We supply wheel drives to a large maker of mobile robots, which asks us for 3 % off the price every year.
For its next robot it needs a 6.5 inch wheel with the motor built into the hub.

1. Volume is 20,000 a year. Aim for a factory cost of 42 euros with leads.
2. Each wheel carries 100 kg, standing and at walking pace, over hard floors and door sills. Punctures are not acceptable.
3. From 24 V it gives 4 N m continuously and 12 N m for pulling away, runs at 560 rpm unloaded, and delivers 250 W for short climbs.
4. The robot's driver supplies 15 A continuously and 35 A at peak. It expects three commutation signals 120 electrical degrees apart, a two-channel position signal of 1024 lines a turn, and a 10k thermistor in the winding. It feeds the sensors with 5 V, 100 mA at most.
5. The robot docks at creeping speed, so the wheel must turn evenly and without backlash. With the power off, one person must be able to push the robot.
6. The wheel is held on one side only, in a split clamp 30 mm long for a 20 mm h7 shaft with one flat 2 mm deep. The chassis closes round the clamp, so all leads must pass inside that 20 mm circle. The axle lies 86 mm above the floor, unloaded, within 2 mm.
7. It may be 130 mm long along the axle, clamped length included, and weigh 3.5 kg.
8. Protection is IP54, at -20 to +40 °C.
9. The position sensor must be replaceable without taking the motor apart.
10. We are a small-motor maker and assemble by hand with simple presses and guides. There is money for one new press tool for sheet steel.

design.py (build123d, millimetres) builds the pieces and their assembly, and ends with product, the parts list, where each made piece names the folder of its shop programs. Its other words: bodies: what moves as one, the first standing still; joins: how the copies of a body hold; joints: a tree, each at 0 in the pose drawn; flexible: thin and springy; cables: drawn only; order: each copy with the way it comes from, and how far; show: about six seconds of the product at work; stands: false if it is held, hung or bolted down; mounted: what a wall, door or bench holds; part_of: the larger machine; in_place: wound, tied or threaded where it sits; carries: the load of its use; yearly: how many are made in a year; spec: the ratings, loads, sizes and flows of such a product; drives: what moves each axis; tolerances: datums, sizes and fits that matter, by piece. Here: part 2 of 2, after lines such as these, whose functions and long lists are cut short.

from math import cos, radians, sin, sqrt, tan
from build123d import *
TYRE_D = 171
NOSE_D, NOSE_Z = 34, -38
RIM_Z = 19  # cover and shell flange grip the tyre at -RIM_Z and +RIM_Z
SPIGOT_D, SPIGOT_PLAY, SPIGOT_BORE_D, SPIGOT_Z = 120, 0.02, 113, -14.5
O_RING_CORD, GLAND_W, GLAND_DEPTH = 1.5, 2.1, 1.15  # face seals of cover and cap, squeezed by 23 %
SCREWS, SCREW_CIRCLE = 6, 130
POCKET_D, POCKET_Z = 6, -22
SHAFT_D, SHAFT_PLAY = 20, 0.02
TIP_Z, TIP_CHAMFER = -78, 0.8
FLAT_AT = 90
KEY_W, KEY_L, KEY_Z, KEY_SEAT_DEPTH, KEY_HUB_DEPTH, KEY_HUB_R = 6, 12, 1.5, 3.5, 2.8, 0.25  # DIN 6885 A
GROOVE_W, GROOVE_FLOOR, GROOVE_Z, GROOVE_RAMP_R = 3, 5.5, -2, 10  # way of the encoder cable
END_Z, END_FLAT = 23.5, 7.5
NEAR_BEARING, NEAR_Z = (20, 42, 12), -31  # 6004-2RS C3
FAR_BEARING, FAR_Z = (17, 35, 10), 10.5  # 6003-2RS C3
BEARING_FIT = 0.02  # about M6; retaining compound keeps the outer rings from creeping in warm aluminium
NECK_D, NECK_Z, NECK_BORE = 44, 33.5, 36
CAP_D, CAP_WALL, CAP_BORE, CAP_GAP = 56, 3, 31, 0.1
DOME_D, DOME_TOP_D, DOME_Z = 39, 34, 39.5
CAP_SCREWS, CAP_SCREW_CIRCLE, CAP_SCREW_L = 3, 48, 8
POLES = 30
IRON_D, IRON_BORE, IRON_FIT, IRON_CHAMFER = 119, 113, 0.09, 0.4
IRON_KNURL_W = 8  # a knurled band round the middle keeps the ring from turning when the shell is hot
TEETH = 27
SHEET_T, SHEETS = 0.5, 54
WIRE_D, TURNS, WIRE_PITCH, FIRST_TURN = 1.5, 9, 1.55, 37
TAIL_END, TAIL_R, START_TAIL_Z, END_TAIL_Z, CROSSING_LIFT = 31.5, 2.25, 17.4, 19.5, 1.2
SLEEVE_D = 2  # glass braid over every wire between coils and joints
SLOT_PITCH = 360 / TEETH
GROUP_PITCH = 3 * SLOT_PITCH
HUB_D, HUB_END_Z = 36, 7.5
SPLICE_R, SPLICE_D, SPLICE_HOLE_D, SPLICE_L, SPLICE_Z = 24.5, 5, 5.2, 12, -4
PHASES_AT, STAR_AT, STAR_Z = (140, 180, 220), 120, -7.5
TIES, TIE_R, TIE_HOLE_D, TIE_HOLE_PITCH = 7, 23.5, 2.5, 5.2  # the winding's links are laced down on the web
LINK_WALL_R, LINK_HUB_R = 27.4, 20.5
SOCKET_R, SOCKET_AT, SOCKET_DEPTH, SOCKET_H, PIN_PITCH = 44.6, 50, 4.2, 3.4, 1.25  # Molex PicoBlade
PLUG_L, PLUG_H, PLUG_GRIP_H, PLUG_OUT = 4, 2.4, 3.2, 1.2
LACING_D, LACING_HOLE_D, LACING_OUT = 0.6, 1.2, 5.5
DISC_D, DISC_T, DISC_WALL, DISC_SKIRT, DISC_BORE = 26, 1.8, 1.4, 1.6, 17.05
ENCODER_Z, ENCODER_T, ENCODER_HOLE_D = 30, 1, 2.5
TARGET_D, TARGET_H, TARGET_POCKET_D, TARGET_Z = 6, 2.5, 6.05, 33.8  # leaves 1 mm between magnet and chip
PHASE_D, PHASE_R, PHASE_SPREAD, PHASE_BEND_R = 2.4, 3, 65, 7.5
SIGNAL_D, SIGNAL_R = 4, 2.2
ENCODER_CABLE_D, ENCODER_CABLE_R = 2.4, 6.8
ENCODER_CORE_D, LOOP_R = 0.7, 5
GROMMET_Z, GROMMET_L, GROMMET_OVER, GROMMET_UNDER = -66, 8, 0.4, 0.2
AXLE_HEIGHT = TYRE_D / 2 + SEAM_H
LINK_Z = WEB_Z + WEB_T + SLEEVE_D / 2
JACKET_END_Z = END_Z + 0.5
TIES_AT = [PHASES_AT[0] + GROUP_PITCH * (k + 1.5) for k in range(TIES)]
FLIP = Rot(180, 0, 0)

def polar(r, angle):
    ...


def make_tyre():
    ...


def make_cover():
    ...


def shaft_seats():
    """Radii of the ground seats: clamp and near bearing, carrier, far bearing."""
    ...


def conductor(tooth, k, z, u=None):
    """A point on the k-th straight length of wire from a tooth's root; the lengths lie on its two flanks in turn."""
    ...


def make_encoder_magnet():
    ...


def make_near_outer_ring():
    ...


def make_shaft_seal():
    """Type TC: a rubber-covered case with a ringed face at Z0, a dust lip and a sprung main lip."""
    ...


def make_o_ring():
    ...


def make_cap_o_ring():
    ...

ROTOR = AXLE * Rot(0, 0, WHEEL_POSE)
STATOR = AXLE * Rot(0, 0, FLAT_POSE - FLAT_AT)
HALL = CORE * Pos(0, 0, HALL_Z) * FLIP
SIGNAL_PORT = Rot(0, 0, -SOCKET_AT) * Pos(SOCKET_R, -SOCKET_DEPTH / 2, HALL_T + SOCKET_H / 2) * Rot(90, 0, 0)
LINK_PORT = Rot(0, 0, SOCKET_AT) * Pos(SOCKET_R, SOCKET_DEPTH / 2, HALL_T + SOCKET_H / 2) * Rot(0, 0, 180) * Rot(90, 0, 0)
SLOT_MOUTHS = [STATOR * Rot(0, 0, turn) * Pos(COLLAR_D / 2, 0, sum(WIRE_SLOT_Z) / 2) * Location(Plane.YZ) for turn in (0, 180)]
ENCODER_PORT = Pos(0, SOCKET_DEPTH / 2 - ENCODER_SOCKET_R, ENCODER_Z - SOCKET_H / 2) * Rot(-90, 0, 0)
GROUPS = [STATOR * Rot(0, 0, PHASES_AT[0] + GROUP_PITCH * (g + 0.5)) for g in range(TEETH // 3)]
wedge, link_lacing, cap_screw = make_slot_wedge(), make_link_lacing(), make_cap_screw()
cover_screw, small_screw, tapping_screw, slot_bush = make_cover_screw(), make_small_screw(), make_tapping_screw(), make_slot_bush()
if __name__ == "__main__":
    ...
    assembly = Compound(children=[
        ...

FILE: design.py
        ROTOR * Pos(0, 0, TARGET_Z) * make_encoder_magnet(),  # Encoder magnet-1
        ROTOR * Pos(0, 0, NECK_Z - GLAND_DEPTH / 2) * make_cap_o_ring(),  # Cap O-ring-1
        *[ROTOR * Pos(*polar(CAP_SCREW_CIRCLE / 2, 360 / CAP_SCREWS * k), NECK_Z + CAP_WALL) * cap_screw
          for k in range(CAP_SCREWS)],  # Cap screw with thread lock
        ROTOR * make_tyre(),  # Tyre-1
        ROTOR * make_cover(),  # Cover-1
        ROTOR * Pos(0, 0, NEAR_Z) * make_near_outer_ring(),  # Near bearing outer ring-1
        ROTOR * Pos(0, 0, GLAND_DEPTH / 2 - RIM_Z) * make_o_ring(),  # O-ring-1
        ROTOR * Pos(0, 0, NOSE_Z) * make_shaft_seal(),  # Shaft seal-1
        *[ROTOR * Pos(*polar(SCREW_CIRCLE / 2, 360 / SCREWS * k), POCKET_Z) * FLIP * cover_screw
          for k in range(SCREWS)],  # Cover screw with thread lock
    ])


def copies(name, count):
    return [f"{name}-{k + 1}" for k in range(count)]


def at(place, point, heading):
    """A point of a cable's way and its direction there, both given in that place's coordinates."""
    spot = (place * Pos(*point)).position
    return ["axle", list(spot), list(((place * Pos(*point) * Pos(*heading)).position - spot).normalized())]


def round_at(r, angle, z, heading):
    """The same about the shaft, with the direction as (outward, round, along)."""
    return at(STATOR * Rot(0, 0, angle), (r, 0, z), heading)


def coil_start(g):
    return at(GROUPS[g], conductor(-1, 0, START_TAIL_Z, TAIL_END), (*polar(1, -SLOT_PITCH), 0))


def coil_end(g):
    return at(GROUPS[g], conductor(1, 2 * TURNS - 1, END_TAIL_Z, TAIL_END), (*polar(-1, SLOT_PITCH), 0))


def phase_lead(side, colour):
    """From the shaft's tip along the bore and out of the slot to its sleeved joint; the 600 mm to the driver are left off"""
    x, y = polar(PHASE_R, 180 + side * PHASE_SPREAD)
    level, bend = SPLICE_Z - PHASE_BEND_R, PHASE_BEND_R + 1.7 * abs(side)
    way = [at(STATOR, (x, y, z), (0, 0, 1)) for z in (TIP_Z - 4, GROMMET_Z, level - bend)]
    way += [at(STATOR, (x - bend, y, level), (-1, 0, 0))]
    way += [round_at(20, 180 + side * 25, level, (0.9, side, 0.1)) if side else round_at(SPLICE_R - bend, 180, level, (1, 0, 0))]
    return {"d": PHASE_D, "finish": f"{colour} plastic", "through": way + [round_at(SPLICE_R, PHASES_AT[side + 1], SPLICE_Z, (0, 0, 1))]}


def winding_wire(*way):
    return {"d": SLEEVE_D, "finish": "white plastic", "through": list(way)}


def down_to_lacing(g):
    """From the end of a coil group down the inside of the carrier's rim, and under the next lacing on its outer side."""
    tie = TIES_AT[g]
    return [coil_end(g), round_at(LINK_WALL_R - 0.6, tie - 14, 15.5, (-0.15, 0.3, -1)), round_at(TIE_R + SLEEVE_D / 2, tie, LINK_Z, (0, 1, 0))]


def up_to_coil(g):
    """Up the inside of the rim to the start of a coil group."""
    return [round_at(LINK_WALL_R, PHASES_AT[0] + GROUP_PITCH * g - 3, 13.5, (0.15, 0.15, 1)), coil_start(g)]


def group_link(g):
    """Carries a phase from the end of one coil group, under two lacings on the web, to the start of the third group after it."""
    tie = TIES_AT[g + 1]
    round_joint = [round_at(LINK_HUB_R, PHASES_AT[-1], LINK_Z, (0, 1, 0))] if g == 0 else []
    return winding_wire(*down_to_lacing(g), *round_joint, round_at(TIE_R - SLEEVE_D / 2, tie, LINK_Z, (0, 1, 0)),
                        round_at(TIE_R + 0.3, tie + 12, HUB_END_Z, (0.8, 0.4, 0.9)), *up_to_coil(g + 3))


def star_tails():
    """The ends of the last three coil groups run into the star joint; the longest is laced down on its way."""
    mouth = STAR_Z + SPLICE_L
    into = [round_at(SPLICE_R + out, STAR_AT + turn, mouth, (0, 0, -1)) for out, turn in ((-0.6, -2.4), (1.15, 0), (-0.6, 2.4))]
    return [winding_wire(*down_to_lacing(6), round_at(TIE_R + SLEEVE_D / 2, STAR_AT - 30, LINK_Z, (0, 1, 0)),
                         round_at(SPLICE_R, STAR_AT - 11, mouth + 3.5, (0, 1, 0)), into[0]),
            winding_wire(coil_end(7), round_at(LINK_WALL_R, STAR_AT - 10, 15, (-0.2, 0.7, -1)), into[1]),
            winding_wire(coil_end(8), round_at(LINK_WALL_R - 0.6, STAR_AT + 11, 15.5, (-0.1, -0.6, -1)), into[2])]


def encoder_core(k, colour):
    """From the end of the jacket once round the inside of the disc, and straight into its contact: 50 mm to spare, to plug the board in hand."""
    r, floor, contact = LOOP_R + k * ENCODER_CORE_D, END_Z + DISC_T + ENCODER_CORE_D, (k - 1.5) * PIN_PITCH
    turn, level = r - LOOP_R / 2, ENCODER_Z - SOCKET_H / 2
    x, y = polar(ENCODER_CORE_D * 0.72, (225, 315, 135, 45)[k])
    return {"d": ENCODER_CORE_D, "finish": f"{colour} plastic", "through": [
        at(STATOR, (x, ENCODER_CABLE_R + y, JACKET_END_Z), (0, 0, 1)), round_at(r, 55, floor + 0.6, (-0.2, -1, 0)),
        *[round_at(r, angle, floor, (0, -1, 0)) for angle in (0, -90, -180)],
        at(STATOR, (turn - r, turn + 1, (floor + level) / 2 + 0.3), (1, 0, 0.3)), at(STATOR, (2 * turn - r, 1, level), (0, -1, 0)),
        at(STATOR * ENCODER_PORT, (contact, 0, PLUG_OUT), (0, 0, -1))]}


LAMINATIONS = [*copies("Stator lamination", SHEETS - 1), "Stator end lamination-1"]
LINERS, WEDGES, COILS = copies("Slot liner", TEETH), copies("Slot wedge", TEETH), copies("Stator coil group", TEETH // 3)
LINK_LACINGS, CAP_FASTENERS = copies("Link lacing", TIES), copies("Cap screw with thread lock", CAP_SCREWS)
MAGNETS, JOINTS, SENSORS = copies("Rotor magnet", POLES), copies("Sleeved joint", 4), copies("Hall sensor", 3)
COVER_SCREWS, SMALL_SCREWS = copies("Cover screw with thread lock", SCREWS), copies("Small screw with thread lock", 4)
FROM_TIP, FROM_FAR = [-1, 0, 0], [1, 0, 0]


def put(names, way, travel):
    return {"put": names if isinstance(names, list) else [names], "from": way, "travel": travel}


product = {
    "name": "6.5 inch robot wheel hub motor",
    "yearly": 20000,
    "part_of": "mobile robot",
    "stands": False,
    "mounted": ["Shaft-1"],
    "pieces": {
        "Shaft": {"folder": "shaft", "material": "steel C45", "finish": "nickel"},
        "Key": {"bought": "parallel key DIN 6885 A 6x6x12", "material": "steel C45", "finish": "steel", "grams": 3},
        "Slot bush": {"folder": "slot_bush", "material": "PA6", "finish": "black plastic"},
        "Stator carrier": {"folder": "stator_carrier", "material": "aluminium A380", "finish": "aluminium"},
        "Stator lamination": {"folder": "stator_lamination", "material": "electrical steel M400-50A", "finish": "steel"},
        "Stator end lamination": {"folder": "stator_end_lamination", "material": "electrical steel M400-50A", "finish": "steel"},
        "End insulator": {"folder": "end_insulator", "material": "PET", "finish": "#d8c83c plastic"},
        "Slot liner": {"folder": "slot_liner", "material": "PET", "finish": "white plastic"},
        "Slot wedge": {"folder": "slot_wedge", "material": "PET", "finish": "white plastic"},
        "Stator coil group": {"folder": "stator_coil_group", "material": "copper", "finish": "copper"},
        "Sleeved joint": {"bought": "solder splice, tinned ferrule 3.5 x 3.9 x 8 in silicone-coated glass sleeve 4 x 0.5 x 12, 2.5 kV, 40 A",
                          "material": "copper", "finish": "white plastic", "grams": 1},
        "Link lacing": {"bought": "nylon lacing cord 0.6 mm, for the winding", "material": "PA6", "finish": "white plastic", "grams": 0.01,
                        "flexible": True},
        "Cable grommet": {"folder": "cable_grommet", "material": "rubber NBR", "finish": "black rubber"},
        "Hall board": {"folder": "hall_board", "material": "FR4", "finish": "green plastic"},
        "Hall sensor": {"bought": "Hall latch SS41F, 4.5 to 24 V, flat TO-92", "finish": "black plastic", "grams": 0.1},
        "Thermistor": {"bought": "NTC thermistor 10k, epoxy bead", "finish": "black plastic", "grams": 0.1},
        "Signal socket": {"bought": "Molex PicoBlade header 53261-0971, 9 ways, 1 A", "material": "PA6", "finish": "#efe8d4 plastic", "grams": 0.3},
        "Link socket": {"bought": "Molex PicoBlade header 53261-0471, 4 ways, 1 A", "material": "PA6", "finish": "#efe8d4 plastic", "grams": 0.2},
        "Signal plug": {"bought": "Molex PicoBlade plug 51021-0900, 9 ways, 1 A", "material": "PA6", "finish": "white plastic", "grams": 0.2},
        "Encoder plug": {"bought": "Molex PicoBlade plug 51021-0400, 4 ways, 1 A", "material": "PA6", "finish": "white plastic", "grams": 0.1},
        "Signal lacing": {"bought": "nylon lacing cord 0.6 mm", "material": "PA6", "finish": "white plastic", "grams": 0.01, "flexible": True},
        "Encoder lacing": {"bought": "nylon lacing cord 0.6 mm, short length", "material": "PA6", "finish": "white plastic", "grams": 0.01,
                           "flexible": True},
        "Small screw with thread lock": {"bought": "ISO7045 M2.5x6"},
        "Encoder screw": {"bought": "TAPPING 2.2x6.5", "material": "stainless steel 304"},
        "Encoder disc": {"folder": "encoder_disc", "material": "PBT-GF30", "finish": "black plastic"},
        "Encoder board": {"folder": "encoder_board", "material": "FR4", "finish": "green plastic"},
        "Far bearing inner ring": {"bought": "BEARING 6003"},
        "Far bearing outer ring": {"bought": "BEARING 6003"},
        "Near bearing inner ring": {"bought": "BEARING 6004"},
        "Near bearing outer ring": {"bought": "BEARING 6004"},
        "Circlip": {"bought": "circlip DIN 471 17x1", "material": "spring steel", "finish": "blackened steel", "grams": 0.8, "flexible": True},
        "Hub circlip": {"bought": "circlip DIN 471 20x1.2", "material": "spring steel", "finish": "blackened steel", "grams": 1.3, "flexible": True},
        "Wave washer": {"bought": "wave spring washer 20.3 x 25 x 0.3, three waves, free height 1.8", "material": "spring steel", "finish": "blackened steel",
                        "grams": 0.4, "flexible": True},
        "Rotor shell": {"folder": "rotor_shell", "material": "aluminium A380", "finish": "#dcdad8 paint"},
        "Rotor back iron": {"folder": "rotor_back_iron", "material": "mild steel S235", "finish": "zinc steel"},
        "Rotor magnet": {"bought": "NdFeB arc magnet N38SH 27 x 11.75 x 2.5, width ground to 0.03, nickel plated, north and south inward in turn",
                         "material": "NdFeB", "finish": "nickel", "grams": 5.7},
        "Encoder cap": {"folder": "encoder_cap", "material": "aluminium A380", "finish": "#dcdad8 paint"},
        "Cap O-ring": {"bought": "ORING 35x1.5"},
        "Cap screw with thread lock": {"bought": "ISO4762 M3x8", "material": "stainless steel 304", "finish": "steel"},
        "Encoder magnet": {"bought": "MAGNET 6x2.5"},  # magnetised across its diameter
        "Tyre": {"folder": "tyre", "material": "rubber NR", "finish": "black rubber"},  # 65 Shore A
        "Cover": {"folder": "cover", "material": "aluminium A380", "finish": "#dcdad8 paint"},
        "O-ring": {"bought": "ORING 119x1.5"},
        "Shaft seal": {"bought": "radial shaft seal TC 20x32x5 NBR", "material": "rubber NBR", "finish": "black rubber", "grams": 5},
        "Cover screw with thread lock": {"bought": "ISO4762 M3x10", "material": "stainless steel 304", "finish": "steel"},
    },
    "bodies": {
        "axle": ["Shaft-1"],
        "wheel": ["Rotor shell-1", "Rotor back iron-1", *MAGNETS, "Far bearing outer ring-1", "Encoder cap-1", "Encoder magnet-1", "Cap O-ring-1",
                  *CAP_FASTENERS, "Tyre-1", "Cover-1", "Near bearing outer ring-1", "O-ring-1", "Shaft seal-1", *COVER_SCREWS],
    },
    "joins": [
        ["Stator carrier-1", "Shaft-1", "press"],
        ["Hub circlip-1", "Shaft-1", "snap"],
        *[[name, following, "press"] for name, following in zip(LAMINATIONS, LAMINATIONS[1:])],  # by their interlocks
        *[[name, "Stator carrier-1", "glue"] for name in LAMINATIONS + JOINTS],
        *[[name, "Stator carrier-1", "tie"] for name in LINK_LACINGS],
        ["End insulator-1", LAMINATIONS[0], "glue"],
        ["End insulator-2", LAMINATIONS[-1], "glue"],
        *[[name, LAMINATIONS[SHEETS // 2], "glue"] for name in LINERS],  # by the winding's varnish
        *[[name, host, "glue"] for name, host in zip(WEDGES, LINERS)],  # likewise
        *[[name, "End insulator-2", "linked"] for name in COILS],  # wound on the teeth and varnished
        ["Cable grommet-1", "Shaft-1", "press"],
        *[[name, "Shaft-1", "glue"] for name in copies("Slot bush", 2)],
        ["Signal lacing-1", "Hall board-1", "tie"],
        ["Encoder lacing-1", "Hall board-1", "tie"],
        *[[name, "Hall board-1", "solder"] for name in (*SENSORS, "Thermistor-1", "Signal socket-1", "Link socket-1")],
        ["Link socket-2", "Encoder board-1", "solder"],
        # the three plugs hold by their friction locks
        ["Signal plug-1", "Signal socket-1", "press"],
        ["Encoder plug-1", "Link socket-1", "press"],
        ["Encoder plug-2", "Link socket-2", "press"],
        ["Circlip-1", "Shaft-1", "snap"],
        ["Rotor back iron-1", "Rotor shell-1", "press"],  # on its knurl
        *[[name, "Rotor back iron-1", "glue"] for name in MAGNETS],
        ["Far bearing outer ring-1", "Rotor shell-1", "press"],  # with retaining compound
        ["Encoder magnet-1", "Encoder cap-1", "glue"],
        ["Tyre-1", "Rotor shell-1", "press"],  # stretched on, and driven by the lugs
        ["Near bearing outer ring-1", "Cover-1", "press"],  # with retaining compound
        ["Shaft seal-1", "Cover-1", "press"],
    ],
    "joints": [{"name": "wheel", "type": "hinge", "on": "axle", "moves": "wheel", "at": [0, 0, AXLE_HEIGHT], "axis": [1, 0, 0]}],
    # 81 turns a phase give about 0.39 N m an ampere and 0.14 ohm between two leads.
    # On 24 V that is 570 rpm unloaded and about 495 at the rated torque; on 12 V, 285 and about 225.
    "drives": [{"joint": "wheel", "by": [COILS[0], "Rotor back iron-1"], "rated": 4, "peak": 12, "speed": 3000, "brake": False}],
    # Motor rail: 12 to 24 V from the vehicle's three-phase driver, 11.4 A rated and 33 A peak, on three 1.5 mm2 leads (yellow A, green B, blue C),
    #   each through a soldered, sleeved joint and three coil groups in series to the star point.
    # Sensor rail: 5 V, 40 mA from the same driver, on the nine-core signal cable to the Hall board (5 V, ground, Hall A B C, encoder A B, thermistor).
    #   Hall A, B and C, on the plug's pins 6, 7 and 8, sit in the slots between the coil groups A and B, B and C, and C and A;
    #   each switches where the voltage between those two leads passes zero.
    # Encoder: 1024 lines, fed and read through the Hall board by a four-core cable. The fuse and the stop button are the vehicle's.
    "cables": [
        phase_lead(-1, "#f0dc3c"), phase_lead(0, "#6fd287"), phase_lead(1, "#3c9bdc"),
        *[winding_wire(round_at(SPLICE_R, PHASES_AT[g], SPLICE_Z + SPLICE_L, (0.3, 0, 1)), *up_to_coil(g)) for g in range(3)],
        *[group_link(g) for g in range(6)],
        *star_tails(),
        # the signal cable's 600 mm to the driver are left off
        {"d": SIGNAL_D, "finish": "black rubber", "through": [
            *[at(STATOR, (SIGNAL_R, 0, z), (0, 0, 1)) for z in (TIP_Z - 1, GROMMET_Z, GROMMET_Z + GROMMET_L)], at(STATOR, (1, 0, -21.8), (0, 0, 1)),
            round_at(14.3, -7, -8.9, (1, -0.1, 0)), round_at(25.3, -12, -15, (2.1, -1, -3.2)), round_at(35, -30, -22, (0.9, -1, 0)),
            *[at(HALL * SIGNAL_PORT, (0, (SIGNAL_D - SOCKET_H) / 2, out), (0, 0, -1)) for out in (LACING_OUT, PLUG_OUT)]]},
        {"d": ENCODER_CABLE_D, "finish": "grey plastic", "through": [
            *[at(HALL * LINK_PORT, (0, 0, out), (0, 0, 1)) for out in (PLUG_OUT, LACING_OUT)],
            round_at(31, 129, -19, (-0.7, -1, 0.4)), round_at(24, 106, -13.8, (-1, -3, 1.5)),
            round_at(ENCODER_CABLE_R + 8.7, FLAT_AT, GROOVE_Z - 8.7, (-1, 0, 0)),
            *[round_at(ENCODER_CABLE_R, FLAT_AT, z, (0, 0, 1)) for z in (GROOVE_Z, JACKET_END_Z)]]},
        *[encoder_core(k, colour) for k, colour in enumerate(("red", "black", "purple", "white"))],
    ],
    # The leads are threaded out through bushes, bore and grommet, and the encoder cable is laid in its groove, before the carrier is pressed on.
    # The plugs hang on their cables and are listed where they are pushed home
    # To open it: cap, encoder, circlip and the cover's screws come off, and a push on the shaft's inner end slides stator and cover out.
    "order": [
        {"group": "core", "steps": [  # the sheets are stacked and locked in the die
            {"put": [LAMINATIONS[-1]]},
            *[put(name, FROM_TIP, 5) for name in reversed(LAMINATIONS[:-1])],
            put("End insulator-1", FROM_TIP, 5),
            put("End insulator-2", FROM_FAR, 5)]},
        {"group": "stator", "steps": [
            {"put": ["Stator carrier-1"]},
            put("@core", FROM_FAR, 35),
            put(LINERS, FROM_FAR, 35),
            *[{"put": [name], "in_place": "wound"} for name in COILS],
            put(WEDGES, FROM_TIP, 35),
            put(JOINTS, FROM_TIP, 30),
            {"put": LINK_LACINGS, "in_place": "tied"}]},  # then it is dipped in varnish and baked
        {"put": ["Shaft-1"]},
        put("Key-1", at(STATOR, (0, 0, 0), (1, 0, 0))[2], 15),
        *[put(name, at(place, (0, 0, 0), (0, 0, 1))[2], 12) for name, place in zip(copies("Slot bush", 2), SLOT_MOUTHS)],
        put("Cable grommet-1", FROM_TIP, 25),
        put("@stator", FROM_FAR, 50),
        put("Hub circlip-1", FROM_FAR, 20),
        {"group": "hall board", "steps": [
            {"put": ["Hall board-1"]},
            put([*SENSORS, "Thermistor-1"], FROM_FAR, 15),
            put(["Signal socket-1", "Link socket-1"], FROM_TIP, 10),
            put("Signal plug-1", at(HALL * SIGNAL_PORT, (0, 0, 0), (0, 0, 1))[2], 10),
            put("Encoder plug-1", at(HALL * LINK_PORT, (0, 0, 0), (0, 0, 1))[2], 10),
            {"put": ["Signal lacing-1", "Encoder lacing-1"], "in_place": "tied"}]},
        put("@hall board", FROM_TIP, 70),
        put(SMALL_SCREWS[:3], FROM_TIP, 15),
        {"group": "rotor", "steps": [
            {"put": ["Rotor shell-1"]},
            put("Rotor back iron-1", FROM_TIP, 40),
            put(MAGNETS[::2], FROM_TIP, 40),  # the north poles, down to the lip, spaced by a jig until their glue has set
            put(MAGNETS[1::2], FROM_TIP, 40),  # the south poles between them
            put(["Far bearing inner ring-1", "Far bearing outer ring-1"], FROM_FAR, 30),
            put("Tyre-1", FROM_TIP, 50)]},
        put("@rotor", FROM_FAR, 60),  # on a guide against the magnets' pull, with the encoder's lead drawn through the bearing first
        put("Wave washer-1", FROM_TIP, 65),
        {"group": "cover", "steps": [
            {"put": ["Cover-1"]},
            put(["Near bearing inner ring-1", "Near bearing outer ring-1"], FROM_FAR, 25),
            put("O-ring-1", FROM_FAR, 10)]},
        put("@cover", FROM_TIP, 70),
        put(COVER_SCREWS, FROM_TIP, 20),
        put("Shaft seal-1", FROM_TIP, 50),
        put("Circlip-1", FROM_FAR, 20),
        put("Encoder disc-1", FROM_FAR, 20),
        put(SMALL_SCREWS[3], FROM_FAR, 20),
        {"group": "encoder", "steps": [  # plugged in hand above the neck, on the lead's spare loop
            {"put": ["Encoder board-1"]},
            put("Link socket-2", FROM_TIP, 10),
            put("Encoder plug-2", at(STATOR * ENCODER_PORT, (0, 0, 0), (0, 0, 1))[2], 10)]},
        put("@encoder", FROM_FAR, 15),
        put(copies("Encoder screw", 2), FROM_FAR, 15),
        {"group": "cap", "steps": [{"put": ["Encoder cap-1"]}, put("Encoder magnet-1", FROM_TIP, 20), put("Cap O-ring-1", FROM_TIP, 20)]},
        put("@cap", FROM_FAR, 20),
        put(CAP_FASTENERS, FROM_FAR, 15),
    ],
    "show": [{"move": {"wheel": 720}, "seconds": 3}, {"move": {"wheel": 675}, "seconds": 1}, {"move": {"wheel": 0}, "seconds": 2.5}],
    "tolerances": {
        "Shaft": {"features": [{"at": [0, -r, z], "size": "h5"} for r, z in zip(shaft_seats(), (NEAR_Z + 6, KEY_Z, FAR_Z + 5))]},
        "Stator carrier": {"features": [{"at": [-SHAFT_D / 2, 0, KEY_Z], "size": "H6"}]},
        "Rotor shell": {"features": [{"at": [(FAR_BEARING[1] - BEARING_FIT) / 2, 0, FAR_Z + 5], "size": "H6"},
                                     {"at": [IRON_D / 2, 0, 0], "size": "H6"},
                                     {"at": [SPIGOT_D / 2, 0, SPIGOT_Z - 1.5], "size": "H7"},
                                     {"at": [NECK_BORE / 2, 0, NECK_Z - 5], "size": "H7"}]},
        "Rotor back iron": {"features": [{"at": [(IRON_D + IRON_FIT) / 2, 0, IRON_KNURL_W], "size": "h6"}]},
        "Cover": {"features": [{"at": [(NEAR_BEARING[1] - BEARING_FIT) / 2, 0, NEAR_Z + 6], "size": "H6"},
                               {"at": [(SPIGOT_D - SPIGOT_PLAY) / 2, 0, SPIGOT_Z - 1.5], "size": "h7"}]},
        "Encoder cap": {"features": [{"at": [(NECK_BORE - SPIGOT_PLAY) / 2, 0, NECK_Z - 5], "size": "h7"},
                                     {"at": [TARGET_POCKET_D / 2, 0, TARGET_Z + TARGET_H / 2], "size": "H8"}]},
    },
    "carries": [{"on": ["Tyre-1"], "newtons": 981, "way": [0, 0, 1]}],
    "spec": {"grams": 3000, "size": [DOME_Z - TIP_Z, TYRE_D, TYRE_D], "volts": 24, "watts": 250, "ip": 54, "rpm": 560, "celsius": [-20, 40],
             "loads": [{"joint": "wheel", "newton_metres": 12}]},
}
